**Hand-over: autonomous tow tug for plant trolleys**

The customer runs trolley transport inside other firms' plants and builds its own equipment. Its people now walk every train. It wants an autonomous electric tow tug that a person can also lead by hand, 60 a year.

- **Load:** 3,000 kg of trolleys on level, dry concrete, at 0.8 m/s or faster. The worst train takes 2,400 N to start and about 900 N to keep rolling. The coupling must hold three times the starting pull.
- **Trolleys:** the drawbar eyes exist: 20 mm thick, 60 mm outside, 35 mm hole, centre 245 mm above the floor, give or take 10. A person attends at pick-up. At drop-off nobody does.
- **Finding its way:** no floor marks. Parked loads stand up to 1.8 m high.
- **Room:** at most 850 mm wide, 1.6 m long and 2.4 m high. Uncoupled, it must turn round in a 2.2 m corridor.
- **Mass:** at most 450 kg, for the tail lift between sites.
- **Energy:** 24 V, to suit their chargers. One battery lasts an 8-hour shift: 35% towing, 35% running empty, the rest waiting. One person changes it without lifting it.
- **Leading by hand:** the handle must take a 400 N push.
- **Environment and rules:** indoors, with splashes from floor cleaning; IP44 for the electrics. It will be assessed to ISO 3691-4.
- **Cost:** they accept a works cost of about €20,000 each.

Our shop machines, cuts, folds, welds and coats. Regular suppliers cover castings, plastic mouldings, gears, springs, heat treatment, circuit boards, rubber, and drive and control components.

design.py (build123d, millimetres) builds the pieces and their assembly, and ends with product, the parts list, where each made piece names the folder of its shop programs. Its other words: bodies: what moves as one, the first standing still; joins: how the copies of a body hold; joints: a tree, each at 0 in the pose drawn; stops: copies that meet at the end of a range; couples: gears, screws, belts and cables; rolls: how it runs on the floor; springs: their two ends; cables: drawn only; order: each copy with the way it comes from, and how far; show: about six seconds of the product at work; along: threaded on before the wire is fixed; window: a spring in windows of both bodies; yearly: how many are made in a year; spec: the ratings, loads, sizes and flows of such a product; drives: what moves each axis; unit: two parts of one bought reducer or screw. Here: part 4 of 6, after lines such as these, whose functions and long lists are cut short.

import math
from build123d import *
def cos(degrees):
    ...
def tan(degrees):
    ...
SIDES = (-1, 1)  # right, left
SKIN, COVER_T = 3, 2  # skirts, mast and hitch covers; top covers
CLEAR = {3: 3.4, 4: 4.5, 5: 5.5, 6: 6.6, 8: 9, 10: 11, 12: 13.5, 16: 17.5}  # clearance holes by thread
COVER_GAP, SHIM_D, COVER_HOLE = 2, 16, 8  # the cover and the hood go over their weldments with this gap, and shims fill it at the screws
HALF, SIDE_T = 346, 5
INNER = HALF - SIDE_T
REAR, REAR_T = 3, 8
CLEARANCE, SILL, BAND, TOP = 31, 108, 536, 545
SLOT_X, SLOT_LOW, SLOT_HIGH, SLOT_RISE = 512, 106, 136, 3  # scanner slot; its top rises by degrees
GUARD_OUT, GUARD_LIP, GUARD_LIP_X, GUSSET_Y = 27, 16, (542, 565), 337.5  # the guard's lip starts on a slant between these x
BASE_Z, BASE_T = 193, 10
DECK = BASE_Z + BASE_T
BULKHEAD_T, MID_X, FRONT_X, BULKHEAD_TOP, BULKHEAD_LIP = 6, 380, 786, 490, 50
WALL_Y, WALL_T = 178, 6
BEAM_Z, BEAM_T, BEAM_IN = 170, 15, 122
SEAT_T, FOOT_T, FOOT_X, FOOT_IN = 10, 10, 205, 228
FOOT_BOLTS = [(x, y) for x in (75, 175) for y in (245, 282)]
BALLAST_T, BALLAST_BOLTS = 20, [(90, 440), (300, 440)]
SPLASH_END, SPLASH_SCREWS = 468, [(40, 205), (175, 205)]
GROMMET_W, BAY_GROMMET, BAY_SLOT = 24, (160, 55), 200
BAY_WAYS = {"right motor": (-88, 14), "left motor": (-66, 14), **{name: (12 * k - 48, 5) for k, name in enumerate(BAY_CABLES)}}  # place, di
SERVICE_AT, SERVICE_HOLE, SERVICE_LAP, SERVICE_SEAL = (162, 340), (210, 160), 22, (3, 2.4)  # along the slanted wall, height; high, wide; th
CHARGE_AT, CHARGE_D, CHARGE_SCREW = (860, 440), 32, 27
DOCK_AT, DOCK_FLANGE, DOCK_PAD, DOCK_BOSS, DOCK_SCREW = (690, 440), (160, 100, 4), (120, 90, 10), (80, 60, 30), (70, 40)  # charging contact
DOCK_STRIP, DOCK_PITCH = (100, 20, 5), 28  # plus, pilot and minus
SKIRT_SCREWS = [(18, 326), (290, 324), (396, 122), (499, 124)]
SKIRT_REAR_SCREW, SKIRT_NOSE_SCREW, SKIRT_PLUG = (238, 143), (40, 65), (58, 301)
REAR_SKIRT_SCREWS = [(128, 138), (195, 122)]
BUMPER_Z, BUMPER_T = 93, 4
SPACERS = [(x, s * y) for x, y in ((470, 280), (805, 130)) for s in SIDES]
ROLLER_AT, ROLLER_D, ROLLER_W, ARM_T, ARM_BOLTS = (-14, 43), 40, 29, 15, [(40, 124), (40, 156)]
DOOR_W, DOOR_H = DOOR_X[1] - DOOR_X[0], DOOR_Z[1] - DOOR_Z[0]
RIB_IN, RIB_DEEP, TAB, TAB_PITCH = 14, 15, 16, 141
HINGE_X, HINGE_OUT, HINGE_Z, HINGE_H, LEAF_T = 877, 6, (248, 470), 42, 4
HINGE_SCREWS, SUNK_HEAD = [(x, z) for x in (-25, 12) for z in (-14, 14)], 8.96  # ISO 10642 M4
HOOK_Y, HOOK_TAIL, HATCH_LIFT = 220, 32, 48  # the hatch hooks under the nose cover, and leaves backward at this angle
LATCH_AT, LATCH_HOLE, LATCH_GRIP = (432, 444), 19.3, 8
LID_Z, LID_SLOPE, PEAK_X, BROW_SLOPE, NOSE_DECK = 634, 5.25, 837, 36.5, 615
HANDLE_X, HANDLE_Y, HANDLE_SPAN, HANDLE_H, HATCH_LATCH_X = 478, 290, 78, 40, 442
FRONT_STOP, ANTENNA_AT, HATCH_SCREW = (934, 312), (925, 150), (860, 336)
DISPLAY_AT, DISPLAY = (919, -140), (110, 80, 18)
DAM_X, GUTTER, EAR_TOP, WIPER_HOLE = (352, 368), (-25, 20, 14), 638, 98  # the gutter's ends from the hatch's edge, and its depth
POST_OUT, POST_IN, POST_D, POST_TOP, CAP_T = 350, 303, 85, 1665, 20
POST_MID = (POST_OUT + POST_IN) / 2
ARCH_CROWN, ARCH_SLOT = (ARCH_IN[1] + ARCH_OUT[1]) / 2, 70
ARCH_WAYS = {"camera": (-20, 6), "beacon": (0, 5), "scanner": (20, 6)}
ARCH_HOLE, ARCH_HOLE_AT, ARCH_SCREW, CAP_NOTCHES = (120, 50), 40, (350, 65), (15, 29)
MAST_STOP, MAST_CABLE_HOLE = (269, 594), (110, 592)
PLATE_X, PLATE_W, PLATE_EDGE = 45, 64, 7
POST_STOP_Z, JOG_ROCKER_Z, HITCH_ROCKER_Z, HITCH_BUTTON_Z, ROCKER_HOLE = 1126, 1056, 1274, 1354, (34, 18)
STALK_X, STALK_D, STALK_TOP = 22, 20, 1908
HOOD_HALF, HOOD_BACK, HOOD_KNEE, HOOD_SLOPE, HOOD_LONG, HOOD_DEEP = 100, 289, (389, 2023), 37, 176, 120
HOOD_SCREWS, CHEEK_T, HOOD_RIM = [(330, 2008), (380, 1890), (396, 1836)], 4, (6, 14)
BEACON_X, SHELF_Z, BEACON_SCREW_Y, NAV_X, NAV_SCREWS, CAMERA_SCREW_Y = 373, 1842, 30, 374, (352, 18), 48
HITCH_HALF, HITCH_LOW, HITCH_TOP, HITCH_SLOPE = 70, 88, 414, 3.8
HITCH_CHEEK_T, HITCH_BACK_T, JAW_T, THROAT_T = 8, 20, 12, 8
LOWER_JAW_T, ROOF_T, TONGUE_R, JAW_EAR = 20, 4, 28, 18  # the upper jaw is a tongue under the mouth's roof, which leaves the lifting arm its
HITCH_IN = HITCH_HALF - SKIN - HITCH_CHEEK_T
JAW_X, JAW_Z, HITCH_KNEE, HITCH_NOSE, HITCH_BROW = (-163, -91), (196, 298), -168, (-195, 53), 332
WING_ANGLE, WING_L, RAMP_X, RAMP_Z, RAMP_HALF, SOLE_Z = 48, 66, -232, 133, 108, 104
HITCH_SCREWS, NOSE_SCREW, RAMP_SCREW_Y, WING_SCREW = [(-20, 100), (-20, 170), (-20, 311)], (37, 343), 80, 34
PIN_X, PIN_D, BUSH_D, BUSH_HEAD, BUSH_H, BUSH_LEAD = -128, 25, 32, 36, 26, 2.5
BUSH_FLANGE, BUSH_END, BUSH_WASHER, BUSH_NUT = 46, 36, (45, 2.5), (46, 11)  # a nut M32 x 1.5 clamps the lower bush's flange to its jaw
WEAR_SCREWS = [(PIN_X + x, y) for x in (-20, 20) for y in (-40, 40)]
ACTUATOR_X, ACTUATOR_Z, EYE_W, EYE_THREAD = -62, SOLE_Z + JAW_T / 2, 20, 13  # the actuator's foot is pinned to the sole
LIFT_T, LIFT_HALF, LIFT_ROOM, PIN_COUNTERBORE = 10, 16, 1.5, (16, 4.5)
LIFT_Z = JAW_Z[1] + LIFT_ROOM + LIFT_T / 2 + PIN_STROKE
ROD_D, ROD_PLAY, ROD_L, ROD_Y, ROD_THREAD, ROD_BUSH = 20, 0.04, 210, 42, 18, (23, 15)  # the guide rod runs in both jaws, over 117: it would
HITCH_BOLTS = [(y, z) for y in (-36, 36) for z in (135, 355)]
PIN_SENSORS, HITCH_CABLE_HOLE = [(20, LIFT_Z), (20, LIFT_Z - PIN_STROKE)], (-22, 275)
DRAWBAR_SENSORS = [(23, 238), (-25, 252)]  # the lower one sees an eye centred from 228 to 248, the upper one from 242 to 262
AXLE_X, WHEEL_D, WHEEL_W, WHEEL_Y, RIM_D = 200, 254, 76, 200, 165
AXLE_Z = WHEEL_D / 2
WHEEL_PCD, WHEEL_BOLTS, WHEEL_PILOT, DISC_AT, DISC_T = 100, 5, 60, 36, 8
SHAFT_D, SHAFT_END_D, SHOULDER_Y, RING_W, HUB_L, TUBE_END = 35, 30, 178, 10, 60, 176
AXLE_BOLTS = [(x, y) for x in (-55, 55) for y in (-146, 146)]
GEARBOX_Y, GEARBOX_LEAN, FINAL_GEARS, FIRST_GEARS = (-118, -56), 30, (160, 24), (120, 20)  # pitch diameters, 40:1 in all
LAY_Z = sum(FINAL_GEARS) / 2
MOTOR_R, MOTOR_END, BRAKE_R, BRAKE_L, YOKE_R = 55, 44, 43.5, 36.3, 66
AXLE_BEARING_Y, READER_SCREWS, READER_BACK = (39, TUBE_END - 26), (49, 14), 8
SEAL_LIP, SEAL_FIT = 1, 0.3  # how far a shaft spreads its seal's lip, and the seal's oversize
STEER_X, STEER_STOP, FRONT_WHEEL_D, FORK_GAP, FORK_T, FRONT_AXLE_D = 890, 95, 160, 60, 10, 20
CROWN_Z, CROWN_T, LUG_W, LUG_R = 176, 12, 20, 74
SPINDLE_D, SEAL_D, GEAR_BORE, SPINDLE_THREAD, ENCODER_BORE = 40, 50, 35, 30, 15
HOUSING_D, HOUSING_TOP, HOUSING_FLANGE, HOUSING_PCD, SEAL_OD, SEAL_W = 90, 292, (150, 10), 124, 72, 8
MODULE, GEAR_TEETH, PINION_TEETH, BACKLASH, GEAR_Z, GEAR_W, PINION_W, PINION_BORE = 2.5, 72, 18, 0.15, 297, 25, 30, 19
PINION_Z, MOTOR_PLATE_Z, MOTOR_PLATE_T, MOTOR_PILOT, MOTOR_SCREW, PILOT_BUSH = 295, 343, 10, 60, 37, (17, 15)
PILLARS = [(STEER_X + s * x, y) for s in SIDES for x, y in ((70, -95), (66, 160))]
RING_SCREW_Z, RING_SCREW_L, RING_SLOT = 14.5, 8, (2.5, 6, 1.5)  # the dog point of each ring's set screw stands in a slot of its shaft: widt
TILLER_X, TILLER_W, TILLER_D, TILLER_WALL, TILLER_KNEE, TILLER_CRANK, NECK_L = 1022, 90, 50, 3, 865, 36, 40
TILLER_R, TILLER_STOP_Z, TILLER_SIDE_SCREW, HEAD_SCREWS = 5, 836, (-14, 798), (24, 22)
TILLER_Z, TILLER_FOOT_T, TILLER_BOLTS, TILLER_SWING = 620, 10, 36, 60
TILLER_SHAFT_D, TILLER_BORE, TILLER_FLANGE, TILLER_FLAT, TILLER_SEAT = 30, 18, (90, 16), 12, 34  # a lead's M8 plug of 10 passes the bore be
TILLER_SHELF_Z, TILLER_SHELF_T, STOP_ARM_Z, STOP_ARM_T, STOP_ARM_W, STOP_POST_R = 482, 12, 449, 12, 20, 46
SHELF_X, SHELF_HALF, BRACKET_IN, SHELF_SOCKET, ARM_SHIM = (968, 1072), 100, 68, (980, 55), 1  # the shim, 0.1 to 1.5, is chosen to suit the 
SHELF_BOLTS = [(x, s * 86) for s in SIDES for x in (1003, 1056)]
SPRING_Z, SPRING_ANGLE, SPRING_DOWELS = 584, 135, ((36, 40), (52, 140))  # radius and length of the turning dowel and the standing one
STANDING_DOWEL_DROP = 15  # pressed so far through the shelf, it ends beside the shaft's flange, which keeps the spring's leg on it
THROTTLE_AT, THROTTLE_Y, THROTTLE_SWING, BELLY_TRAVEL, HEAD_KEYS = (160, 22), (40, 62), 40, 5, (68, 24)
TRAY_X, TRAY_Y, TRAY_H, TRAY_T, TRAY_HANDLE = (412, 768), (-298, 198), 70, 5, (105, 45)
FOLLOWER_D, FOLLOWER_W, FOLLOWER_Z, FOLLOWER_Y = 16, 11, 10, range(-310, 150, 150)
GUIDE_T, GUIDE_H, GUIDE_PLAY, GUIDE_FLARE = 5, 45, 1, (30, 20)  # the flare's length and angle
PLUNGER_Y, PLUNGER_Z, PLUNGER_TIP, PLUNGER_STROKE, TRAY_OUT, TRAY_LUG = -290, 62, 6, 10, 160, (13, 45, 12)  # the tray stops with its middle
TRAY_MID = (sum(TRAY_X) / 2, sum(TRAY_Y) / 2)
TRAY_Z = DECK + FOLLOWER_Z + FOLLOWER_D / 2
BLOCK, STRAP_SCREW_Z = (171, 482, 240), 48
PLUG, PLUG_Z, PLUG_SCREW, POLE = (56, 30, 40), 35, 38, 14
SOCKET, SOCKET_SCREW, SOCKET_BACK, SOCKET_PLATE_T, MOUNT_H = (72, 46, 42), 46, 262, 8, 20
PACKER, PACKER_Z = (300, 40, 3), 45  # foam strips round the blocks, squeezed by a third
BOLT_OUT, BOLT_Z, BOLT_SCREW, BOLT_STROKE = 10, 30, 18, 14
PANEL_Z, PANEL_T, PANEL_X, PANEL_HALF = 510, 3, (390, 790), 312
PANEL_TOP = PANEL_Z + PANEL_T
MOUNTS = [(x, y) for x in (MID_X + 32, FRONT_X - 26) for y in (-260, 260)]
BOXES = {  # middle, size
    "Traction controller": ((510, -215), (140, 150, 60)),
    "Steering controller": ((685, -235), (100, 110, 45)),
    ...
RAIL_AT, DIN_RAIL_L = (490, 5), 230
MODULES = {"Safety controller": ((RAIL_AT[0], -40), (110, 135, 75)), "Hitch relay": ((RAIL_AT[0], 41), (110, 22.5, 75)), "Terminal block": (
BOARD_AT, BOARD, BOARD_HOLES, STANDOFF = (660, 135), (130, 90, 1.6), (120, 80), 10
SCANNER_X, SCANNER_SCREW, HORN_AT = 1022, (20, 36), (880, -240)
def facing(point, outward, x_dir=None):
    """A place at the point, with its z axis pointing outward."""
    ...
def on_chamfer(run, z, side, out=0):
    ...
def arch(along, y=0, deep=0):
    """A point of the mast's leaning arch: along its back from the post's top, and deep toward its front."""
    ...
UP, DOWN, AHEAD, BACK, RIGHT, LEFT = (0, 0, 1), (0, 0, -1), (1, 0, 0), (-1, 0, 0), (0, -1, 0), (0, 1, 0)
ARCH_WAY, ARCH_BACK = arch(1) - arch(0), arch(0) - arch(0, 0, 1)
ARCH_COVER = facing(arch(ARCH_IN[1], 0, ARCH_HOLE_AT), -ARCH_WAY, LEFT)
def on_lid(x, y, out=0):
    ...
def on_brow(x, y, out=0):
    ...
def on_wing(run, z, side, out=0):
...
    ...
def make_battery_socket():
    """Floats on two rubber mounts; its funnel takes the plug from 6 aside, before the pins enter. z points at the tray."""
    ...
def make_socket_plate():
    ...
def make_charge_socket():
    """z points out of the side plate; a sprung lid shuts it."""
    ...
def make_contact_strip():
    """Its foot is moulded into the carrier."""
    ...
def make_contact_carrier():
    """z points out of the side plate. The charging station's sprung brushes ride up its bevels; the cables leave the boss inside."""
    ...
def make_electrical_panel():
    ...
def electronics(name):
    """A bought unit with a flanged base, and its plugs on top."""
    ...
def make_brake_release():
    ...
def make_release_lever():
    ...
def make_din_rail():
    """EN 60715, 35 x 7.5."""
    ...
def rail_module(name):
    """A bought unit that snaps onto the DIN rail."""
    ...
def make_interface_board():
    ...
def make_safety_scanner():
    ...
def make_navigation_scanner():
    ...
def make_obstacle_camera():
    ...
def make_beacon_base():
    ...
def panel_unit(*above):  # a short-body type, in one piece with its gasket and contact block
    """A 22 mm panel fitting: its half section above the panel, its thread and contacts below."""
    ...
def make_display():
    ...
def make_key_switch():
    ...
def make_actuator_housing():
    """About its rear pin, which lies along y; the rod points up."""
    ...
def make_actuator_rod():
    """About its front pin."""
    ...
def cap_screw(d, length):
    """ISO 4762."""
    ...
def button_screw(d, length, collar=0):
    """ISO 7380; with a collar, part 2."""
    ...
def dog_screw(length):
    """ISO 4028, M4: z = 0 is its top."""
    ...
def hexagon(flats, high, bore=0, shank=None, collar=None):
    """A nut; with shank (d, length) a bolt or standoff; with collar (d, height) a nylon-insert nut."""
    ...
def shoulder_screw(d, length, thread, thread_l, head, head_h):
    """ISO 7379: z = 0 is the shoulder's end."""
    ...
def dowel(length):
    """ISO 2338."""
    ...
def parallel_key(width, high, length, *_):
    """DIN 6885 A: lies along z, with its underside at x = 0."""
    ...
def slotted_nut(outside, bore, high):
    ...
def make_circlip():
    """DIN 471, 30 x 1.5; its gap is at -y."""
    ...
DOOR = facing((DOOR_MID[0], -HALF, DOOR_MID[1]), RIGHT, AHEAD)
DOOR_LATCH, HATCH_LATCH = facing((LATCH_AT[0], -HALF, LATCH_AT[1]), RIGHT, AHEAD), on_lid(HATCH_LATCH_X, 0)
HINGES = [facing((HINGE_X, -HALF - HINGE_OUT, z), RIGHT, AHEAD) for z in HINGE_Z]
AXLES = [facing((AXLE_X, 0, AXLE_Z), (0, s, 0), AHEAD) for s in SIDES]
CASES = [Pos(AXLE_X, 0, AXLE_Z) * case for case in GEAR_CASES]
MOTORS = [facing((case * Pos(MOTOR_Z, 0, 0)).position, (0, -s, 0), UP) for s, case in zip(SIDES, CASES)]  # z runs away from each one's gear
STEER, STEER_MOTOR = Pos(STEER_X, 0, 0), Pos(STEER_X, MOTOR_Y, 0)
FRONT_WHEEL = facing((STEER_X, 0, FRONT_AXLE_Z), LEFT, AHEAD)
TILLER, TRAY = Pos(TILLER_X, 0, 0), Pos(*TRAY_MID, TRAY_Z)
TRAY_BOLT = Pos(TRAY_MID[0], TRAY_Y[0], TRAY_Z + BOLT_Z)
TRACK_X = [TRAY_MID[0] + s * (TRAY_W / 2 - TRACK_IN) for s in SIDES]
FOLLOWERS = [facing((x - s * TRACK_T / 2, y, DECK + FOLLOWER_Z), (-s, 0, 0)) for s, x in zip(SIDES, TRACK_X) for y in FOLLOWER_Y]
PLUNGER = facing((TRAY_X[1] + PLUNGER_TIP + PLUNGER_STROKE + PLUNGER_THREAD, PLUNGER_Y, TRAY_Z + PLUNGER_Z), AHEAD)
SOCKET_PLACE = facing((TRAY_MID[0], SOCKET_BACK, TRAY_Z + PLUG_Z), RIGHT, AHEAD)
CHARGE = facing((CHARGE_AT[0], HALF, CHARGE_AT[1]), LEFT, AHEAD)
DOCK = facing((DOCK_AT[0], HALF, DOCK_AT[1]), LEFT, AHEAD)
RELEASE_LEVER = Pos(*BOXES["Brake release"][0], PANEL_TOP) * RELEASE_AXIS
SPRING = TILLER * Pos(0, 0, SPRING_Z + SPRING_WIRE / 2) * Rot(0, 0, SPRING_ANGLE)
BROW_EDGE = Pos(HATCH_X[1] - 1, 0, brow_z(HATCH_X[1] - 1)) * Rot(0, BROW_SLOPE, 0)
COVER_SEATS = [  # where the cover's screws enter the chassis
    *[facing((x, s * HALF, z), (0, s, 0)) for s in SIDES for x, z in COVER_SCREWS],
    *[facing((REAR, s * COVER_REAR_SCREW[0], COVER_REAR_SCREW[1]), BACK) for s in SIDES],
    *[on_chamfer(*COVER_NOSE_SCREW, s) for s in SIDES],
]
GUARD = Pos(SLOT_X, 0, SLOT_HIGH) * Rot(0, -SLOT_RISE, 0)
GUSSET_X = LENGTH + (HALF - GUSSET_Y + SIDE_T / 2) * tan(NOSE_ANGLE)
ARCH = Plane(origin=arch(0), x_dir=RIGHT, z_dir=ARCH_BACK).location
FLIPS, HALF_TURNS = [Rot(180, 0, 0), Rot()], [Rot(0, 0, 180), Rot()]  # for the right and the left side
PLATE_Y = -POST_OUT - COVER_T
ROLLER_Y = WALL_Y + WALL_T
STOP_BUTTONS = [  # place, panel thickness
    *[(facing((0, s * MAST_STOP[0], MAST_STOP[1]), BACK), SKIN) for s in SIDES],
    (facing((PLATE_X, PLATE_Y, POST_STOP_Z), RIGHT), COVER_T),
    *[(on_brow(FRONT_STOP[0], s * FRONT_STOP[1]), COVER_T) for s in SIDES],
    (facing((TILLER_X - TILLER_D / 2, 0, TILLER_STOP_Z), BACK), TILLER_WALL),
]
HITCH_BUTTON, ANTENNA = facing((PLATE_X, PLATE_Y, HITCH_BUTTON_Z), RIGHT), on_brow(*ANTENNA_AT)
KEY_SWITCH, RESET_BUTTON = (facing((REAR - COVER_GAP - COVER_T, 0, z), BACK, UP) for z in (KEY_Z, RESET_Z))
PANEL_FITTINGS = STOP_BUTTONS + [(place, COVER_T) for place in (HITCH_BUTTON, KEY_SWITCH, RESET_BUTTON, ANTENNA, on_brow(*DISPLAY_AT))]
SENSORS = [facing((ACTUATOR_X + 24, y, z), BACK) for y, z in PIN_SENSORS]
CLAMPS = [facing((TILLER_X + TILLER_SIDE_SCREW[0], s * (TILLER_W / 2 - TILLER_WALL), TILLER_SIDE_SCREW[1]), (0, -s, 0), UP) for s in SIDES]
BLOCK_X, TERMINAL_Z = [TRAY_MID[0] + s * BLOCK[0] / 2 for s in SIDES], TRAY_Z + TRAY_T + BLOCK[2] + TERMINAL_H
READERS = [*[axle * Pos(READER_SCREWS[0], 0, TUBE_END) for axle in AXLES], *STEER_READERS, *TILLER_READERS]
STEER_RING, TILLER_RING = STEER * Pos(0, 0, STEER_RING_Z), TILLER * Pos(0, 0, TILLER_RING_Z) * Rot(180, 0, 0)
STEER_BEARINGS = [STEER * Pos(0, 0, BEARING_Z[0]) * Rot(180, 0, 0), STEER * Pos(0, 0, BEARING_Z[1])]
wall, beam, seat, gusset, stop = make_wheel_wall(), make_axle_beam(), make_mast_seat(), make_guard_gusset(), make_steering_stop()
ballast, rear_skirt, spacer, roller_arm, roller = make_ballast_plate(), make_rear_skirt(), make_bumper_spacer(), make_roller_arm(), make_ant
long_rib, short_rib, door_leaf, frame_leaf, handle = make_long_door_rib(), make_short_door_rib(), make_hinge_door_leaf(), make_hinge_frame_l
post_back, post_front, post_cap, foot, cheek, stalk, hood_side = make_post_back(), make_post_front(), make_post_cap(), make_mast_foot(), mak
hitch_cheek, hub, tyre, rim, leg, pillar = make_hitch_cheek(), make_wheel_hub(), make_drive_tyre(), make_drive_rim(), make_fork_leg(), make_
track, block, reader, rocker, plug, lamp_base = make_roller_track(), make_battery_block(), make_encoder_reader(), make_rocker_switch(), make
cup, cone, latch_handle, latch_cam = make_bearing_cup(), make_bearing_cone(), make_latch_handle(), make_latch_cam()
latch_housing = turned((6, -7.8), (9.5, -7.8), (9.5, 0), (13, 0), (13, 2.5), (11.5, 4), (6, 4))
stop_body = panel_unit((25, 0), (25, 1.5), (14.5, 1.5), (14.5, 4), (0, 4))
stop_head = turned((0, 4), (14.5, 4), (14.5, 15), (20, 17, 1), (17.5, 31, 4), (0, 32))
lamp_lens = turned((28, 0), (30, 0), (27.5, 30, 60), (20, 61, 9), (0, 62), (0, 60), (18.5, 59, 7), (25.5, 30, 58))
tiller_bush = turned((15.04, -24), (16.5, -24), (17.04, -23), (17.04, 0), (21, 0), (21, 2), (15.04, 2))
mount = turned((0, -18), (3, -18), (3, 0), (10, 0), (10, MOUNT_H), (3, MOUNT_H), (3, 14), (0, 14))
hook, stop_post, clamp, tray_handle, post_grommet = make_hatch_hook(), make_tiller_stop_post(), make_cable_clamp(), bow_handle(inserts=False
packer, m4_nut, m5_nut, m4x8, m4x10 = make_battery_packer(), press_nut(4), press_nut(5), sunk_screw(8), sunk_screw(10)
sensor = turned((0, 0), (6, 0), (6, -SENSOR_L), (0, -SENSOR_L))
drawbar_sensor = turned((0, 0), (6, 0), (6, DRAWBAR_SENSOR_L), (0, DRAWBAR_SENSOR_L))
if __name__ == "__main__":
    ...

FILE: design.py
    outer_ring, inner_ring, axle_seal, spindle_seal = sleeve(72, 53.6, 17), sleeve(53.5, SHAFT_D, 17), lip_seal(SHAFT_D - 2 * SEAL_LIP, 72), lip_seal(SEAL_D - 2 * SEAL_LIP, SEAL_OD + SEAL_FIT)
    motor_bearing, wheel_ring, hub_key, ring_nut = sleeve(40, 17.05, 12), sleeve(64, SHAFT_END_D, RING_W), parallel_key(*HUB_KEY), slotted_nut(29, 22, 5)
    m3x6, m5x8, m5x10, hood_screw, m6x8, m6x10, m6x12 = (button_screw(*size) for size in ((3, 6), (5, 8), (5, 10), (5, 16), (6, 8), (6, 10), (6, 12)))
    m3x16, m5x16, m6x16, m8x20, m12x25, m12x35, m16x25 = (cap_screw(*size) for size in ((3, 16), (5, 16), (6, 16), (8, 20), (12, 25), (12, 35), (16, 25)))
    m10x20, m10x25, m10x45, m10x110, m10x160 = (cap_screw(10, length) for length in (20, 25, 45, 110, 160))
    wheel_bolt, hub_nut, hub_washer, standoff = hexagon(18, 7.5, shank=(12, 20)), hexagon(30, 18, 20, collar=(27, 24)), sleeve(37, 21, 3), hexagon(5.5, STANDOFF, 3, (3, 6))
    roller_screw, actuator_pin, set_screw = shoulder_screw(12, 30, 10, 16, 18, 8), shoulder_screw(8, EYE_W + 0.2, 6, 11, 13, 5.5), dog_screw(RING_SCREW_L)
    latch_nut, sensor_nut, stalk_nut = hexagon(22, 2.5, 19), hexagon(17, 4, 12), slotted_nut(30, STALK_D, 14)
    bracket, guide, service_panel, service_seal, tiller_socket = make_shelf_bracket(), make_tray_guide(), make_service_panel(), make_service_seal(), make_tiller_socket()
    roller_stud, tray_roller, rod_bush = make_roller_stud(), sleeve(FOLLOWER_D, 8.06, FOLLOWER_W), wrapped_bush(ROD_D, *ROD_BUSH)
    shim, cover_screw = sleeve(SHIM_D, COVER_HOLE, COVER_GAP), button_screw(5, 10, collar=11.8)
    half_shaft, final_gear, layshaft, motor_case, stator, rotor = make_half_shaft(), make_final_gear(), make_layshaft(), make_traction_motor_case(), make_traction_stator(), make_traction_rotor()
    brake_body, brake_disc, motor_encoder, contact_strip = make_brake_body(), make_brake_disc(), make_motor_encoder(), make_contact_strip()
    assembly = Compound(children=[
        Pos(0, 0, BASE_Z) * make_base_plate(),  # Base plate-1
        Pos(0, -HALF + SIDE_T / 2, 0) * make_side_plate_right(),  # Side plate right-1
        Pos(0, HALF - SIDE_T / 2, 0) * make_side_plate_left(),  # Side plate left-1
        Pos(REAR, 0, 0) * make_rear_plate(),  # Rear plate-1
        Location() * make_mid_bulkhead(),  # Mid bulkhead-1
        Location() * make_front_bulkhead(),  # Front bulkhead-1
        Location() * make_nose_plate(),  # Nose plate-1
        *[Pos(0, s * (WALL_Y + WALL_T / 2), 0) * wall for s in SIDES],  # Wheel wall
        *[Pos(0, 0, BEAM_Z + BEAM_T / 2) * flip * beam for flip in FLIPS],  # Axle beam
        *[Pos(0, 0, TOP - SEAT_T / 2) * flip * seat for flip in FLIPS],  # Mast seat
        Pos(0, -INNER + SKIN, 0) * make_door_frame(),  # Door frame-1
        GUARD * make_slot_guard_right(),  # Slot guard right-1
        GUARD * make_slot_guard_left(),  # Slot guard left-1
        *[Pos(GUSSET_X, s * GUSSET_Y, SLOT_HIGH + (GUSSET_X - SLOT_X) * tan(SLOT_RISE) + SKIN / cos(SLOT_RISE)) * gusset for s in SIDES],  # Guard gusset
        *[STEER * Rot(0, 0, s * STEER_STOP) * Pos(-LUG_R + 9, -s * (LUG_W / 2 + 12), BASE_Z - CROWN_T) * stop for s in SIDES],  # Steering stop
        *[Pos(0, 0, TILLER_SHELF_Z - TILLER_SHELF_T / 2) * flip * bracket for flip in FLIPS],  # Shelf bracket
        Pos(0, 0, TILLER_SHELF_Z) * make_tiller_shelf(),  # Tiller shelf-1
        *[Pos(x, y, TILLER_SHELF_Z + TILLER_SHELF_T) * m10x25 for x, y in SHELF_BOLTS],  # Shelf bolt
        TILLER * Pos(0, 0, TILLER_SHELF_Z) * make_tiller_tube(),  # Tiller tube-1
        *[on_chamfer(*SERVICE_AT, s) * service_seal for s in SIDES],  # Service seal
        *[on_chamfer(*SERVICE_AT, s, SERVICE_SEAL[1]) * service_panel for s in SIDES],  # Service panel
        *[on_chamfer(*SERVICE_AT, s, SERVICE_SEAL[1] + COVER_T) * Pos(*point, 0) * m5x10 for s in SIDES for point in SERVICE_SCREWS],  # Service panel screw
        *[Pos(0, s * (WALL_Y - BALLAST_T / 2), 0) * ballast for s in SIDES],  # Ballast plate
        *[facing((x, s * ROLLER_Y, z), (0, s, 0)) * m12x25 for s in SIDES for x, z in BALLAST_BOLTS],  # Ballast bolt
        Location() * make_splash_cover(),  # Splash cover-1
        *[Pos(x, s * y, TOP + COVER_T) * m6x10 for s in SIDES for x, y in SPLASH_SCREWS],  # Splash cover screw
        facing((*BAY_GROMMET, TOP + COVER_T), UP, LEFT) * cable_grommet(BAY_SLOT, COVER_T, BAY_WAYS.values()),  # Bay grommet-1
        *[Pos(0, s * (ROLLER_Y + ARM_T / 2), 0) * roller_arm for s in SIDES],  # Roller arm
        *[facing((x, s * WALL_Y, z), (0, -s, 0)) * m10x20 for s in SIDES for x, z in ARM_BOLTS],  # Roller arm bolt
        *[facing((ROLLER_AT[0], s * (ROLLER_Y - 0.5), ROLLER_AT[1]), (0, -s, 0)) * roller for s in SIDES],  # Anti-tip roller
        *[facing((ROLLER_AT[0], s * ROLLER_Y, ROLLER_AT[1]), (0, -s, 0)) * roller_screw for s in SIDES],  # Roller screw
        Location() * make_skirt_right(),  # Skirt right-1
        Location() * make_skirt_left(),  # Skirt left-1
        *[facing((x, s * (HALF + SKIN), z), (0, s, 0)) * m5x8 for s in SIDES for x, z in SKIRT_SCREWS],  # Skirt screw
        *[facing((0, s * SKIRT_REAR_SCREW[0], SKIRT_REAR_SCREW[1]), BACK) * m5x8 for s in SIDES],  # Skirt screw
        *[on_chamfer(*SKIRT_NOSE_SCREW, s, SKIN) * m5x8 for s in SIDES],  # Skirt screw
        *[facing((SKIRT_PLUG[0], s * (HALF + SKIN), SKIRT_PLUG[1]), (0, s, 0)) * plug for s in SIDES],  # Hole plug
        *[Pos(SKIN / 2, 0, 0) * turn * rear_skirt for turn in HALF_TURNS],  # Rear skirt
        *[facing((0, s * y, z), BACK) * m6x10 for s in SIDES for y, z in REAR_SKIRT_SCREWS],  # Rear skirt screw
        Pos(0, 0, BUMPER_Z) * make_bumper_deck(),  # Bumper deck-1
        Location() * make_bumper_band(),  # Bumper band-1
        *[Pos(x, y, BUMPER_Z + BUMPER_T) * spacer for x, y in SPACERS],  # Bumper spacer
        *[facing((x, y, BUMPER_Z), DOWN) * m10x110 for x, y in SPACERS],  # Bumper bolt
        Location() * make_rear_cover(),  # Rear cover-1
        Location() * make_cover_side_right(),  # Cover side right-1
        Location() * make_cover_side_left(),  # Cover side left-1
        Location() * make_nose_cover(),  # Nose cover-1
        Location() * make_hatch_ledge(),  # Hatch ledge-1
        on_lid(sum(DAM_X) / 2, 0, -LEDGE_DOWN) * make_hatch_dam(),  # Hatch dam-1
        BROW_EDGE * make_gutter(),  # Gutter-1
        Pos(TILLER_X, 0, NOSE_DECK) * make_tiller_wiper(),  # Tiller wiper-1
        on_lid(sum(LEDGE_OPENING[:2]) / 2, 0, -LEDGE_DOWN) * make_hatch_seal(),  # Hatch seal-1
        *[seat * shim for seat in COVER_SEATS],  # Cover shim
        *[seat * Pos(0, 0, COVER_GAP + COVER_T) * cover_screw for seat in COVER_SEATS],  # Cover screw
        Location() * make_hatch(),  # Hatch-1
        *[BROW_EDGE * Pos(0, s * HOOK_Y, 0) * hook for s in SIDES],  # Hatch hook
        *[on_lid(sum(LEDGE_OPENING[:2]) / 2, s * HOOK_Y) * Pos((LEDGE_OPENING[0] - LEDGE_OPENING[1]) / 2 + HOOK_TAIL - 1.5, 0, 0) * hook for s in SIDES],  # Hatch hook
        *[on_lid(HANDLE_X, s * HANDLE_Y) * handle for s in SIDES],  # Hatch handle
        *[on_lid(HANDLE_X, s * HANDLE_Y, -COVER_T) * Pos(e * HANDLE_SPAN / 2, 0, 0) * Rot(180, 0, 0) * m6x12 for s in SIDES for e in SIDES],  # Handle screw
        *[on_brow(HATCH_SCREW[0], s * HATCH_SCREW[1]) * m5x8 for s in SIDES],  # Hatch screw
        *[on_brow(HATCH_SCREW[0], s * HATCH_SCREW[1], -COVER_T) * Rot(180, 0, 0) * m5_nut for s in SIDES],  # Hatch nut
        DOOR * make_door(),  # Door-1
        *[DOOR * Pos(0, s * (DOOR_H / 2 - RIB_IN), -SKIN) * long_rib for s in SIDES],  # Long door rib
        *[DOOR * Pos(s * (DOOR_W / 2 - RIB_IN), 0, -SKIN) * Rot(0, 0, 90) * short_rib for s in SIDES],  # Short door rib
        DOOR * Pos(0, 0, -SIDE_T) * make_door_seal(),  # Door seal-1
        *[place * door_leaf for place in HINGES],  # Hinge door leaf
        *[place * frame_leaf for place in HINGES],  # Hinge frame leaf
        *[place * Pos(x, y, LEAF_T - HINGE_OUT) * m4x10 for place in HINGES for x, y in HINGE_SCREWS[:2]],  # Door leaf screw
        *[place * Pos(x, y, -HINGE_OUT - SKIN) * Rot(180, 0, 0) * m4_nut for place in HINGES for x, y in HINGE_SCREWS[:2]],  # Door nut
        *[place * Pos(x, y, LEAF_T - HINGE_OUT) * m4x8 for place in HINGES for x, y in HINGE_SCREWS[2:]],  # Frame leaf screw
        *[place * latch_housing for place in (DOOR_LATCH, HATCH_LATCH)],  # Latch housing
        *[place * latch_handle for place in (DOOR_LATCH, HATCH_LATCH)],  # Latch handle
        *[place * latch_cam for place in (DOOR_LATCH, HATCH_LATCH)],  # Latch cam
        *[place * Pos(0, 0, -t - 2.5) * latch_nut for place, t in ((DOOR_LATCH, SKIN), (HATCH_LATCH, COVER_T))],  # Latch nut
        *[place * Pos(0, 0, -LATCH_GRIP - 3) * Rot(180, 0, 0) * m5x8 for place in (DOOR_LATCH, HATCH_LATCH)],  # Cam screw
        *[Pos(0, 0, TOP + FOOT_T / 2) * flip * foot for flip in FLIPS],  # Mast foot
        *[Pos(x, s * y, TOP + FOOT_T) * m10x20 for s in SIDES for x, y in FOOT_BOLTS],  # Mast bolt
        Location() * make_post_outer_right(),  # Post outer right-1
        Location() * make_post_outer_left(),  # Post outer left-1
        Location() * make_post_inner_right(),  # Post inner right-1
        Location() * make_post_inner_left(),  # Post inner left-1
        *[facing((MAST_CABLE_HOLE[0], s * POST_IN, MAST_CABLE_HOLE[1]), (0, -s, 0), AHEAD) * post_grommet for s in SIDES],  # Post grommet
        *[Pos(SKIN / 2, 0, 0) * turn * post_back for turn in HALF_TURNS],  # Post back
        *[Pos(0, s * POST_MID, 0) * post_front for s in SIDES],  # Post front
        *[Pos(0, s * POST_MID, POST_TOP) * post_cap for s in SIDES],  # Post cap
        ARCH * make_arch_back(),  # Arch back-1
        ARCH * Pos(0, 0, SKIN - POST_D) * make_arch_front(),  # Arch front-1
        facing(arch(ARCH_CROWN, 0, POST_D), -ARCH_BACK, LEFT) * cable_grommet(ARCH_SLOT, SKIN, ARCH_WAYS.values()),  # Arch grommet-1
        ARCH_COVER * make_arch_cover(),  # Arch cover-1
        *[facing(arch(ARCH_SCREW[0], s * ARCH_SCREW[1]), ARCH_BACK) * m5x8 for s in SIDES],  # Arch screw
        *[facing(arch(ARCH_SCREW[0], s * ARCH_SCREW[1], SKIN), -ARCH_BACK) * m5_nut for s in SIDES],  # Arch nut
        *[Pos(0, s * (CHEEK_IN + CHEEK_T / 2), 0) * cheek for s in SIDES],  # Head cheek
        Pos(BEACON_X, 0, SHELF_Z) * make_beacon_shelf(),  # Beacon shelf-1
        Location() * make_canopy_stand(),  # Canopy stand-1
        Location() * make_canopy(),  # Canopy-1
        Location() * make_hood_top(),  # Hood top-1
        *[Pos(0, s * (HOOD_HALF - SKIN / 2), 0) * hood_side for s in SIDES],  # Hood side
        *[facing((x, s * (CHEEK_IN + CHEEK_T), z), (0, s, 0)) * shim for s in SIDES for x, z in HOOD_SCREWS],  # Hood shim
        *[facing((x, s * HOOD_HALF, z), (0, s, 0)) * hood_screw for s in SIDES for x, z in HOOD_SCREWS],  # Hood screw
        *[facing((x, s * CHEEK_IN, z), (0, -s, 0)) * m5_nut for s in SIDES for x, z in HOOD_SCREWS],  # Hood nut
        Pos(NAV_X, 0, HOOD_KNEE[1]) * make_navigation_scanner(),  # Navigation scanner-1
        Pos(NAV_X, 0, HOOD_KNEE[1] + 34) * turned((0, 0), (34, 0), (34, 14), (35, 15), (34, 22), (39, 22), (39, 25), (33.5, 25), (33, 32, 3), (0, 32)),  # Navigation scanner window-1
        *[facing((NAV_SCREWS[0], s * NAV_SCREWS[1], HOOD_KNEE[1] - SKIN), DOWN) * m5x10 for s in SIDES],  # Navigation screw
        on_hood_face(0) * make_hood_face(),  # Hood face-1
        on_hood_face(0) * make_obstacle_camera(),  # Obstacle camera-1
        *[on_hood_face(s * CAMERA_SCREW_Y, SKIN) * m5x10 for s in SIDES],  # Camera screw
        Pos(BEACON_X, 0, SHELF_Z) * Rot(180, 0, 0) * make_beacon_base(),  # Beacon base-1
        Pos(BEACON_X, 0, SHELF_Z - 28) * Rot(180, 0, 0) * turned((39.5, 0), (41.5, 0), (40.5, 82, 6), (0, 82), (0, 80), (38.5, 80, 4)),  # Beacon lens-1
        *[Pos(BEACON_X, s * BEACON_SCREW_Y, SHELF_Z + CHEEK_T) * m5x10 for s in SIDES],  # Beacon screw
        *[Pos(STALK_X, s * POST_MID, POST_TOP - CAP_T) * stalk for s in SIDES],  # Lamp stalk
        *[Pos(STALK_X, s * POST_MID, POST_TOP) * stalk_nut for s in SIDES],  # Stalk nut
        *[Pos(STALK_X, s * POST_MID, STALK_TOP) * lamp_base for s in SIDES],  # Lamp base
        *[Pos(STALK_X, s * POST_MID, STALK_TOP + 41) * lamp_lens for s in SIDES],  # Lamp lens
        Pos(0, -POST_OUT, 0) * make_drive_control_plate(),  # Drive control plate-1
        Pos(0, -POST_OUT, 0) * make_hitch_control_plate(),  # Hitch control plate-1
        Pos(0, -POST_OUT, 0) * make_cable_cover(),  # Cable cover-1
        *[facing((x, PLATE_Y, z), RIGHT) * m5x10 for x, z in POST_SCREWS],  # Control plate screw
        *[facing((x, SKIN - POST_OUT, z), LEFT) * m5_nut for x, z in POST_SCREWS],  # Control plate nut
        *[facing((PLATE_X, PLATE_Y, z), RIGHT, way) * rocker for z, way in ((JOG_ROCKER_Z, AHEAD), (HITCH_ROCKER_Z, UP))],  # Rocker switch
        *[place * stop_body for place, _ in STOP_BUTTONS],  # Stop button body
        *[place * stop_head for place, _ in STOP_BUTTONS],  # Stop button head
        HITCH_BUTTON * panel_unit((14.5, 0), (14.5, 9, 2), (11, 9), (11, 12, 1.5), (0, 12)),  # Hitch button-1
        KEY_SWITCH * make_key_switch(),  # Key switch-1
        RESET_BUTTON * panel_unit((16, 0), (16, 2.5, 1), (11, 2.5), (11, 3.5), (0, 3.5)),  # Reset button-1
        ANTENNA * panel_unit((24, 0), (24, 10), (18, 18, 6), (0, 18)),  # Antenna-1
        on_brow(*DISPLAY_AT) * make_display(),  # Display-1
        *[place * Pos(0, 0, -t - 5) * ring_nut for place, t in PANEL_FITTINGS],  # Fixing ring
        Pos(REAR, 0, 0) * make_hitch_back(),  # Hitch back-1
        *[Pos(0, s * (HITCH_IN + HITCH_CHEEK_T / 2), 0) * hitch_cheek for s in SIDES],  # Hitch cheek
        Location() * make_hitch_sole(),  # Hitch sole-1
        Pos(0, 0, JAW_Z[0] - LOWER_JAW_T) * make_lower_jaw(),  # Lower jaw-1
        Pos(0, 0, JAW_Z[1] - JAW_T) * make_upper_jaw(),  # Upper jaw-1
        Pos(0, 0, JAW_Z[1]) * make_hitch_roof(),  # Hitch roof-1
        Pos(JAW_X[1], 0, 0) * make_hitch_throat(),  # Hitch throat-1
        Location() * make_upper_ramp(),  # Upper ramp-1
        Location() * make_lower_ramp(),  # Lower ramp-1
        Location() * make_hitch_cover_right(),  # Hitch cover right-1
        Location() * make_hitch_cover_left(),  # Hitch cover left-1
        Location() * make_hitch_lid(),  # Hitch lid-1
        *[facing((x, s * HITCH_HALF, z), (0, s, 0)) * m6x10 for s in SIDES for x, z in HITCH_SCREWS],  # Hitch cover screw
        *[on_wing(WING_SCREW, SOLE_MID, s, SKIN) * m6x12 for s in SIDES],  # Wing screw
        *[facing((RAMP_X, s * RAMP_SCREW_Y, SOLE_MID), BACK) * m6x12 for s in SIDES],  # Ramp screw
        *[facing((HITCH_NOSE[0], s * NOSE_SCREW[0], NOSE_SCREW[1]), BACK) * m5x10 for s in SIDES],  # Hitch lid screw
        *[facing((HITCH_NOSE[0] + 2 * SKIN, s * NOSE_SCREW[0], NOSE_SCREW[1]), AHEAD) * m5_nut for s in SIDES],  # Hitch lid nut
        Pos(0, 0, JAW_Z[0]) * make_wear_plate(),  # Wear plate-1
        *[Pos(x, y, JAW_Z[0] + SKIN) * m6x12 for x, y in WEAR_SCREWS],  # Wear plate screw
        Pos(PIN_X, 0, JAW_Z[0]) * make_pin_bush(),  # Pin bush-1
        facing((PIN_X, 0, JAW_Z[0] - LOWER_JAW_T), DOWN) * sleeve(BUSH_WASHER[0], BUSH_D + 0.2, BUSH_WASHER[1]),  # Bush washer-1
        facing((PIN_X, 0, JAW_Z[0] - LOWER_JAW_T - BUSH_WASHER[1]), DOWN) * slotted_nut(BUSH_NUT[0], BUSH_D, BUSH_NUT[1]),  # Bush nut-1
        facing((PIN_X, 0, JAW_Z[1] - JAW_T), DOWN) * make_upper_pin_bush(),  # Upper pin bush-1
        Pos(PIN_X, 0, PIN_TIP) * make_coupling_pin(),  # Coupling pin-1
        Pos(PIN_X, 0, LIFT_Z) * make_lifting_arm(),  # Lifting arm-1
        Pos(PIN_X, 0, LIFT_Z + LIFT_T / 2 - PIN_COUNTERBORE[1]) * button_screw(8, 20),  # Thread-locked pin screw-1
        Pos(ACTUATOR_X, ROD_Y, LIFT_Z - LIFT_T / 2 - ROD_L) * make_guide_rod(),  # Guide rod-1
        Pos(ACTUATOR_X, ROD_Y, LIFT_Z + LIFT_T / 2) * button_screw(10, 25),  # Guide rod screw-1
        *[Pos(ACTUATOR_X, ROD_Y, z - ROD_BUSH[1]) * rod_bush for z in JAW_Z],  # Guide bush
        Pos(ACTUATOR_X, 0, ACTUATOR_Z) * make_actuator_housing(),  # Actuator housing-1
        Pos(ACTUATOR_X, 0, LIFT_Z) * make_actuator_rod(),  # Actuator rod-1
        *[facing((ACTUATOR_X, EYE_W / 2, z), RIGHT) * actuator_pin for z in (ACTUATOR_Z, LIFT_Z)],  # Actuator pin
        *[place * sensor for place in SENSORS],  # Hitch sensor
        *[facing((JAW_X[1], y, z), AHEAD) * drawbar_sensor for y, z in DRAWBAR_SENSORS],  # Drawbar sensor
        facing((REAR, *HITCH_CABLE_HOLE), BACK, UP) * make_hitch_grommet(),  # Hitch grommet-1
        *[facing((REAR - HITCH_BACK_T, y, z), BACK) * sensor_nut for y, z in PIN_SENSORS],  # Sensor nut
        *[facing((JAW_X[1] + THROAT_T, y, z), AHEAD) * sensor_nut for y, z in DRAWBAR_SENSORS],  # Sensor nut
        *[facing((REAR + REAR_T, y, z), AHEAD) * m16x25 for y, z in HITCH_BOLTS],  # Hitch bolt
        Pos(AXLE_X, 0, AXLE_Z) * make_transaxle_housing(),  # Transaxle housing-1
        *[axle * half_shaft for axle in AXLES],  # Half shaft
        *[axle * final_gear for axle in AXLES],  # Final gear
        *[case * Pos(LAY_Z, 0, 0) * layshaft for case in CASES],  # Layshaft
        *[axle * Pos(0, 0, y) * outer_ring for axle in AXLES for y in AXLE_BEARING_Y],  # Axle bearing outer ring
        *[axle * Pos(0, 0, y) * inner_ring for axle in AXLES for y in AXLE_BEARING_Y],  # Axle bearing inner ring
        *[axle * Pos(0, 0, TUBE_END) * Rot(180, 0, 0) * axle_seal for axle in AXLES],  # Axle seal
        *[motor * motor_case for motor in MOTORS],  # Traction motor case
        *[motor * stator for motor in MOTORS],  # Traction stator
        *[motor * rotor for motor in MOTORS],  # Traction rotor
        *[motor * Pos(0, 0, y) * motor_bearing for motor in MOTORS for y in (GEARBOX_Y[1] + 3, MOTOR_END - 15)],  # Motor bearing
        *[motor * Pos(0, 0, MOTOR_END) * brake_body for motor in MOTORS],  # Brake body
        *[motor * Pos(0, 0, MOTOR_END) * brake_disc for motor in MOTORS],  # Brake disc
        *[motor * Pos(0, 0, MOTOR_END + BRAKE_L) * motor_encoder for motor in MOTORS],  # Motor encoder
        *[facing((AXLE_X + x, y, BEAM_Z - 20), DOWN) * m12x35 for x, y in AXLE_BOLTS],  # Axle bolt

        *[axle * Pos(0, 0, SHOULDER_Y) * wheel_ring for axle in AXLES],  # Wheel encoder ring
        *[place * reader for place in READERS],  # Encoder reader
        *[place * Pos(0, s * READER_SCREWS[1], 10) * m3x16 for place in READERS for s in SIDES],  # Reader screw
        *[axle * Pos(SHAFT_END_D / 2 - HUB_KEY[3], 0, HUB_KEY_Y) * hub_key for axle in AXLES],  # Hub key
        *[axle * Pos(0, 0, HUB_Y) * hub for axle in AXLES],  # Wheel hub
        *[axle * Pos(0, 0, HUB_Y + HUB_L) * hub_washer for axle in AXLES],  # Hub washer
        *[axle * Pos(0, 0, HUB_Y + HUB_L + 3) * hub_nut for axle in AXLES],  # Hub nut
        *[axle * Pos(0, 0, WHEEL_Y) * rim for axle in AXLES],  # Drive wheel rim
        *[axle * Pos(0, 0, WHEEL_Y) * tyre for axle in AXLES],  # Drive tyre
        *[axle * Rot(0, 0, 360 * k / WHEEL_BOLTS) * Pos(WHEEL_PCD / 2, 0, WHEEL_Y + DISC_AT + DISC_T) * wheel_bolt for axle in AXLES for k in range(WHEEL_BOLTS)],  # Wheel bolt
        STEER * make_steering_housing(),  # Steering housing-1
        *[Pos(x, y, DECK + HOUSING_FLANGE[1]) * m10x20 for x, y in HOUSING_BOLTS],  # Housing bolt
        *[place * cup for place in STEER_BEARINGS],  # Steering bearing outer ring
        *[place * cone for place in STEER_BEARINGS],  # Steering bearing inner ring
        *[STEER * Pos(0, 0, z) * flip * spindle_seal for z, flip in zip((BASE_Z, HOUSING_TOP), FLIPS[::-1])],  # Spindle seal
        STEER * make_steering_spindle(),  # Steering spindle-1
        STEER * Pos(0, 0, CROWN_Z) * make_fork_crown(),  # Fork crown-1
        *[Pos(STEER_X, s * (FORK_GAP + FORK_T) / 2, FRONT_AXLE_Z) * leg for s in SIDES],  # Fork leg
        FRONT_WHEEL * Pos(0, 0, -FORK_OUT) * make_front_axle(),  # Front axle-1
        FRONT_WHEEL * Pos(0, 0, FORK_OUT) * sleeve(30, 17, 3),  # Front axle washer-1
        FRONT_WHEEL * Pos(0, 0, FORK_OUT + 3) * hexagon(24, 14.8, 16, collar=(21.5, 19.6)),  # Front axle nut-1
        FRONT_WHEEL * make_front_wheel_bearings(),  # Front wheel bearings-1
        FRONT_WHEEL * make_front_wheel_centre(),  # Front wheel centre-1
        FRONT_WHEEL * make_front_tread(),  # Front tyre-1
        STEER * Pos(GEAR_BORE / 2 - GEAR_KEY[3], 0, GEAR_KEY_Z) * parallel_key(*GEAR_KEY),  # Gear key-1
        STEER * Pos(0, 0, GEAR_Z) * make_steering_gear(),  # Steering gear-1
        STEER * Pos(0, 0, GEAR_TOP) * slotted_nut(45, SPINDLE_THREAD, 9),  # Spindle nut-1
        *[Pos(x, y, DECK) * pillar for x, y in PILLARS],  # Motor pillar
        Pos(0, 0, MOTOR_PLATE_Z) * make_motor_plate(),  # Motor plate-1
        STEER * Pos(0, 0, MOTOR_PLATE_TOP - PILOT_BUSH[1]) * wrapped_bush(ENCODER_BORE, *PILOT_BUSH),  # Pilot bush-1
        *[Pos(x, y, MOTOR_PLATE_TOP) * m10x160 for x, y in PILLARS],  # Pillar bolt
        Location() * make_gear_guard(),  # Gear guard-1
        *[place * Pos(0, 0, COVER_T) * m5x10 for place in GEAR_GUARD_SCREWS],  # Gear guard screw
        STEER_MOTOR * Pos(0, 0, MOTOR_PLATE_TOP) * make_steering_motor_case(),  # Steering motor case-1
        STEER_MOTOR * Pos(0, 0, MOTOR_PLATE_TOP) * make_steering_motor_shaft(),  # Steering motor shaft-1
        *[Pos(x, y, MOTOR_PLATE_TOP + 10) * m8x20 for x, y in MOTOR_SCREWS],  # Steering motor screw
        STEER_MOTOR * Pos(PINION_BORE / 2 - PINION_KEY[3], 0, PINION_KEY_Z) * parallel_key(*PINION_KEY),  # Pinion key-1
        STEER_MOTOR * Pos(0, 0, PINION_Z) * make_steering_pinion(),  # Steering pinion-1
        STEER_MOTOR * Pos(0, 0, PINION_Z - 3) * sleeve(28, CLEAR[6], 3),  # Pinion washer-1
        STEER_MOTOR * Pos(0, 0, PINION_Z - 3) * Rot(180, 0, 0) * m6x16,  # Thread-locked pinion screw-1
        STEER_RING * encoder_ring(42, ENCODER_BORE, 27),  # Steering encoder ring-1
        TILLER_RING * encoder_ring(54, TILLER_SHAFT_D, 42),  # Tiller encoder ring-1
        *[ring * facing((d / 2 - RING_SLOT[2] + RING_SCREW_L, 0, RING_SCREW_Z), AHEAD) * set_screw for ring, d in ((STEER_RING, ENCODER_BORE), (TILLER_RING, TILLER_SHAFT_D))],  # Ring set screw
        *[TILLER * Pos(0, 0, z) * flip * tiller_bush for z, flip in zip((TILLER_SHELF_Z, TILLER_SHELF_Z + TUBE_L), FLIPS)],  # Tiller bush
        TILLER * Pos(0, 0, TILLER_Z) * make_tiller_shaft(),  # Tiller shaft-1
        TILLER * Pos(0, 0, STOP_ARM_Z) * make_tiller_stop_arm(),  # Tiller stop arm-1
        TILLER * Pos(0, 0, STOP_ARM_Z - ARM_SHIM) * sleeve(42, TILLER_SHAFT_D + 0.1, ARM_SHIM),  # Tiller shim-1
        TILLER * Pos(0, 0, STOP_ARM_Z - ARM_SHIM - 1.55) * Rot(0, 0, -90) * make_circlip(),  # Tiller circlip-1
        SPRING * make_centring_spring(),  # Centring spring-1
        TILLER * Pos(*TURNING_DOWEL, TILLER_Z - SPRING_DOWELS[0][1] - 0.5) * dowel(SPRING_DOWELS[0][1]),  # Turning dowel-1
        TILLER * Pos(*STANDING_DOWEL, TILLER_SHELF_Z - STANDING_DOWEL_DROP) * dowel(SPRING_DOWELS[1][1]),  # Standing dowel-1
        *[Pos(SHELF_SOCKET[0], s * SHELF_SOCKET[1], TILLER_SHELF_Z + TILLER_SHELF_T) * tiller_socket for s in SIDES],  # Tiller socket
        *[Pos(x, y, STOP_ARM_Z) * stop_post for x, y in STOP_POSTS],  # Tiller stop post
        *[facing((x, y, STOP_ARM_Z), DOWN) * m10x45 for x, y in STOP_POSTS],  # Tiller stop bolt
        TILLER * Pos(0, 0, TILLER_Z) * make_tiller_foot(),  # Tiller foot-1
        TILLER * Pos(0, 0, POST_Z) * make_tiller_post(),  # Tiller post-1
        NECK * make_tiller_neck(),  # Tiller neck-1
        *[TILLER * Pos(s * TILLER_BOLTS, 0, POST_Z) * m8x20 for s in SIDES],  # Tiller bolt
        *[facing((TILLER_X + TILLER_SIDE_SCREW[0], s * TILLER_W / 2, TILLER_SIDE_SCREW[1]), (0, s, 0)) * m6x10 for s in SIDES],  # Tiller side screw
        *[place * clamp for place in CLAMPS],  # Cable clamp
        HEAD * make_tiller_head(),  # Tiller head-1
        HEAD * Pos(THROTTLE_AT[0], 0, THROTTLE_AT[1]) * make_throttle(),  # Throttle-1
        HEAD * make_belly_button(),  # Belly button-1
        *[NECK * facing((TILLER_D / 2, s * HEAD_SCREWS[1], HEAD_SCREWS[0]), AHEAD) * m6x12 for s in SIDES],  # Head screw
        Pos(SCANNER_X, 0, BASE_Z) * Rot(180, 0, 0) * make_safety_scanner(),  # Safety scanner-1
        Pos(SCANNER_X, 0, BASE_Z - 52) * Rot(180, 0, 0) * turned((0, 0), (42, 0), (36, 38, 3), (0, 38)),  # Safety scanner window-1
        *[Pos(x, y, DECK) * m5x16 for x, y in SCANNER_SCREWS],  # Scanner screw
        Pos(*HORN_AT, DECK) * turned((0, -8), (3, -8), (3, 0), (14, 0), (14, 10), (36, 14), (36, 30, 4), (14, 36), (0, 36)),  # Horn-1
        *[Pos(x, 0, DECK) * track for x in TRACK_X],  # Roller track
        *[place * roller_stud for place in FOLLOWERS],  # Tray roller stud
        *[place * Pos(0, 0, 0.65) * tray_roller for place in FOLLOWERS],  # Tray roller
        *[Pos(x + s * GUIDE_PLAY, 0, DECK + GUIDE_H / 2) * Rot(0, 90 + s * 90, 0) * guide for s, x in zip(SIDES, TRAY_X)],  # Tray guide
        PLUNGER * make_plunger_body(),  # Plunger body-1
        PLUNGER * make_plunger_pin(),  # Plunger pin-1
        facing((FRONT_X + BULKHEAD_T, PLUNGER_Y, TRAY_Z + PLUNGER_Z), AHEAD) * hexagon(30, 10, 20),  # Plunger nut-1
        TRAY * make_battery_tray(),  # Battery tray-1
        Pos(TRAY_X[1], PLUNGER_Y + PLUNGER_D / 2 + TRAY_OUT, TRAY_Z + PLUNGER_Z) * make_tray_lug(),  # Tray lug-1
        *[TRAY * facing((s * TRAY_HANDLE[0], -TRAY_L / 2, TRAY_HANDLE[1]), RIGHT, AHEAD) * tray_handle for s in SIDES],  # Tray handle
        *[TRAY * facing((s * (TRAY_W / 2 - TRAY_T), 0, PACKER_Z), (-s, 0, 0), LEFT) * packer for s in SIDES],  # Battery packer
        *[TRAY * facing((0, s * (TRAY_L / 2 - TRAY_T), PACKER_Z), (0, -s, 0), AHEAD) * packer for s in SIDES],  # Battery packer
        *[Pos(x, TRAY_MID[1], TRAY_Z + TRAY_T) * block for x in BLOCK_X],  # Battery block
        Pos(BLOCK_X[1], TRAY_MID[1] + POST_AT, TERMINAL_Z) * make_terminal_fuse(),  # Terminal fuse-1
        TRAY * make_battery_strap(),  # Battery strap-1
        *[TRAY * facing((s * (TRAY_W / 2 + SKIN), 0, STRAP_SCREW_Z), (s, 0, 0)) * m5x8 for s in SIDES],  # Strap screw
        TRAY * facing((0, TRAY_L / 2, PLUG_Z), LEFT, AHEAD) * make_battery_plug(),  # Battery plug-1
        *[TRAY * facing((s * PLUG_SCREW, TRAY_L / 2 + 5, PLUG_Z), LEFT) * m5x10 for s in SIDES],  # Plug screw
        Pos(TRAY_MID[0], SOCKET_BACK + MOUNT_H, DECK) * make_socket_plate(),  # Socket plate-1
        *[SOCKET_PLACE * Pos(s * SOCKET_SCREW, 0, -MOUNT_H) * mount for s in SIDES],  # Socket mount
        SOCKET_PLACE * make_battery_socket(),  # Battery socket-1
        *[SOCKET_PLACE * Pos(s * SOCKET_SCREW, 0, 5) * m6x10 for s in SIDES],  # Socket screw
        CHARGE * make_charge_socket(),  # Charge socket-1
        *[CHARGE * Pos(s * CHARGE_SCREW, 0, 4) * m5x10 for s in SIDES],  # Charge socket screw
        DOCK * make_contact_carrier(),  # Contact carrier-1
        *[DOCK * Pos(0, k * DOCK_PITCH, DOCK_PAD[2] - DOCK_STRIP[2]) * contact_strip for k in (-1, 0, 1)],  # Contact strip
        *[facing((x, HALF + DOCK_FLANGE[2], z), LEFT) * m5x10 for x, z in DOCK_SCREWS],  # Contact carrier screw
        TRAY_BOLT * make_spring_bolt_housing(),  # Spring bolt housing-1
        TRAY_BOLT * Pos(0, -BOLT_OUT, 0) * turned((0, -56), (4, -56), (5, -55), (5, -5), (6.5, -5), (6.5, -2), (3, -2), (3, 22.1), (9, 22.1), (9, 36, 3), (0, 36)),  # Spring bolt-1
        *[TRAY_BOLT * facing((s * BOLT_SCREW, -3, 0), RIGHT) * m5x8 for s in SIDES],  # Spring bolt screw
        *[Pos(x, y, BULKHEAD_TOP) * mount for x, y in MOUNTS],  # Panel mount
        Pos(0, 0, PANEL_Z) * make_electrical_panel(),  # Electrical panel-1
        *[facing((x, y, PANEL_Z), DOWN) * m5_nut for x, y in PANEL_NUTS],  # Panel nut
        *[Pos(x, y, PANEL_TOP) * m6x8 for x, y in MOUNTS],  # Panel screw
        Pos(*BOXES["Traction controller"][0], PANEL_TOP) * electronics("Traction controller"),  # Traction controller-1
        Pos(*BOXES["Steering controller"][0], PANEL_TOP) * electronics("Steering controller"),  # Steering controller-1
        Pos(*BOXES["Main contactor"][0], PANEL_TOP) * electronics("Main contactor"),  # Main contactor-1
        Pos(*BOXES["Second contactor"][0], PANEL_TOP) * electronics("Second contactor"),  # Second contactor-1
        Pos(*BOXES["Charge contactor"][0], PANEL_TOP) * electronics("Charge contactor"),  # Charge contactor-1
        Pos(*BOXES["Main fuse"][0], PANEL_TOP) * electronics("Main fuse"),  # Main fuse-1
        Pos(*BOXES["DC converter"][0], PANEL_TOP) * electronics("DC converter"),  # DC converter-1
        Pos(*BOXES["Navigation computer"][0], PANEL_TOP) * electronics("Navigation computer"),  # Navigation computer-1
        Pos(*BOXES["Radio"][0], PANEL_TOP) * electronics("Radio"),  # Radio-1
        Pos(*BOXES["Brake release"][0], PANEL_TOP) * make_brake_release(),  # Brake release-1
        RELEASE_LEVER * make_release_lever(),  # Release lever-1
        *[Pos(x, y, PANEL_TOP + 3) * m5x10 for name in BOXES for x, y in box_screws(name)],  # Unit screw
        Pos(*RAIL_AT, PANEL_TOP) * make_din_rail(),  # DIN rail-1
        *[Pos(x, y, PANEL_TOP + 1) * m5x8 for x, y in DIN_SCREWS],  # DIN rail screw
        Pos(*MODULES["Safety controller"][0], PANEL_TOP) * rail_module("Safety controller"),  # Safety controller-1
        Pos(*MODULES["Hitch relay"][0], PANEL_TOP) * rail_module("Hitch relay"),  # Hitch relay-1
        Pos(*MODULES["Terminal block"][0], PANEL_TOP) * rail_module("Terminal block"),  # Terminal block-1
        *[Pos(x, y, PANEL_TOP) * standoff for x, y in BOARD_SCREWS],  # Board standoff
        Pos(*BOARD_AT, PANEL_TOP + STANDOFF) * make_interface_board(),  # Interface board-1
        *[Pos(x, y, PANEL_TOP + STANDOFF + BOARD[2]) * m3x6 for x, y in BOARD_SCREWS],  # Board screw
    ])


# The product

YELLOW, BLACK, ZINC, BRIGHT = "#f5c400 paint", "#1c1c1e paint", "zinc steel", "steel"
S235, S355, DC01, C45, CRMO = "mild steel S235", "structural steel S355", "steel DC01", "steel C45", "alloy steel 42CrMo4"
CHASSIS = ["Side plate right", "Side plate left", "Mid bulkhead", "Front bulkhead", "Nose plate", "Wheel wall", "Door frame", "Slot guard right", "Slot guard left", "Guard gusset", "Steering stop", "Shelf bracket", "Roller track", "Tray guide", "Socket plate"]
MAST = ["Mast foot", "Post outer right", "Post outer left", "Post inner right", "Post inner left", "Post back", "Post front", "Post cap", "Arch back", "Arch front", "Head cheek", "Beacon shelf", "Canopy stand", "Canopy"]
MADE = [  # material, finish, pieces
    (S355, YELLOW, ["Base plate", "Rear plate", "Axle beam", "Mast seat", "Hitch back", "Hitch cheek", "Hitch sole", "Lower jaw", "Upper jaw", "Hitch throat", "Hitch roof"]),
    (S235, YELLOW, [*CHASSIS, "Tiller shelf", "Tiller tube", "Door", "Long door rib", "Short door rib", "Upper ramp", "Lower ramp", "Hitch cover right", "Hitch cover left", "Hitch lid", "Tiller foot", "Tiller post", "Tiller neck"]),
    (S235, BLACK, [*MAST, "Hood top", "Hood side", "Hood face", "Skirt right", "Skirt left", "Rear skirt", "Bumper deck", "Bumper band", "Bumper spacer", "Roller arm", "Ballast plate", "Battery tray", "Tray lug", "Battery strap", "Hatch hook"]),
    (DC01, BLACK, ["Rear cover", "Cover side right", "Cover side left", "Nose cover", "Hatch ledge", "Hatch dam", "Gutter", "Hatch", "Cable cover", "Splash cover", "Gear guard"]),
    (DC01, YELLOW, ["Drive control plate", "Hitch control plate", "Service panel"]),
    (S235, ZINC, ["Motor pillar", "Motor plate", "Tiller stop post"]),
    (S355, ZINC, ["Lifting arm", "Tiller stop arm", "Steering housing", "Steering spindle", "Fork crown", "Fork leg"]),
    (C45, ZINC, ["Wheel hub", "Front axle", "Tiller shaft"]),
    (CRMO, "blackened steel", ["Steering gear", "Steering pinion"]),
    (CRMO, "chrome", ["Coupling pin", "Pin bush", "Upper pin bush"]),
    (C45, "chrome", ["Guide rod"]),
    ("spring steel", ZINC, ["Centring spring"]),
    ("stainless steel 304", "stainless steel", ["Lamp stalk", "Wear plate"]),
    ("galvanised steel DX51D", ZINC, ["Electrical panel"]),
    ("acetal (POM)", "black plastic", ["Anti-tip roller"]),
    ("foam", "black rubber", ["Hatch seal", "Door seal", "Battery packer"]),
    ("rubber EPDM", "black rubber", ["Service seal"]),
    ("FR4", "green plastic", ["Interface board"]),
]
STANDARD = {
    "ISO7380 M3x6": ["Board screw"],
    "ISO10642 M4x8": ["Frame leaf screw"],
    "ISO10642 M4x10": ["Door leaf screw"],
    "ISO7380 M5x8": ["Cam screw", "Skirt screw", "Hatch screw", "Arch screw", "Strap screw", "Spring bolt screw", "DIN rail screw"],
    "ISO7380 M5x10": ["Navigation screw", "Camera screw", "Beacon screw", "Control plate screw", "Hitch lid screw", "Unit screw", "Plug screw", "Gear guard screw", "Service panel screw", "Charge socket screw", "Contact carrier screw"],
    "ISO7380 M5x16": ["Hood screw"],
    "ISO7380 M6x8": ["Panel screw"],
    "ISO7380 M6x10": ["Rear skirt screw", "Hitch cover screw", "Splash cover screw", "Tiller side screw", "Socket screw"],
    "ISO7380 M6x12": ["Handle screw", "Wing screw", "Ramp screw", "Wear plate screw", "Head screw"],
    "ISO7380 M8x20": ["Thread-locked pin screw"],
    "ISO7380 M10x25": ["Guide rod screw"],
    "ISO4762 M3x16": ["Reader screw"],
    "ISO4762 M5x16": ["Scanner screw"],
    "ISO4762 M6x16": ["Thread-locked pinion screw"],
    "ISO4762 M8x20": ["Steering motor screw", "Tiller bolt"],
    "ISO4762 M10x20": ["Mast bolt", "Housing bolt", "Roller arm bolt"],
    "ISO4762 M10x25": ["Shelf bolt"],
    "ISO4762 M10x45": ["Tiller stop bolt"],
    "ISO4762 M10x110": ["Bumper bolt"],
    "ISO4762 M10x160": ["Pillar bolt"],
    "ISO4762 M12x25": ["Ballast bolt"],
    "ISO4762 M12x35": ["Axle bolt"],
    "ISO4762 M16x25": ["Hitch bolt"],
    "ISO4017 M12x20": ["Wheel bolt"],
    "ISO7089 M16": ["Front axle washer"],
    "ISO7089 M20": ["Hub washer"],
    "ISO7040 M16": ["Front axle nut"],
    "ISO7040 M20": ["Hub nut"],
    "ISO4035 M20x1.5": ["Plunger nut"],
    "ISO2338 10x40": ["Turning dowel"],
    "ISO2338 10x140": ["Standing dowel"],
}
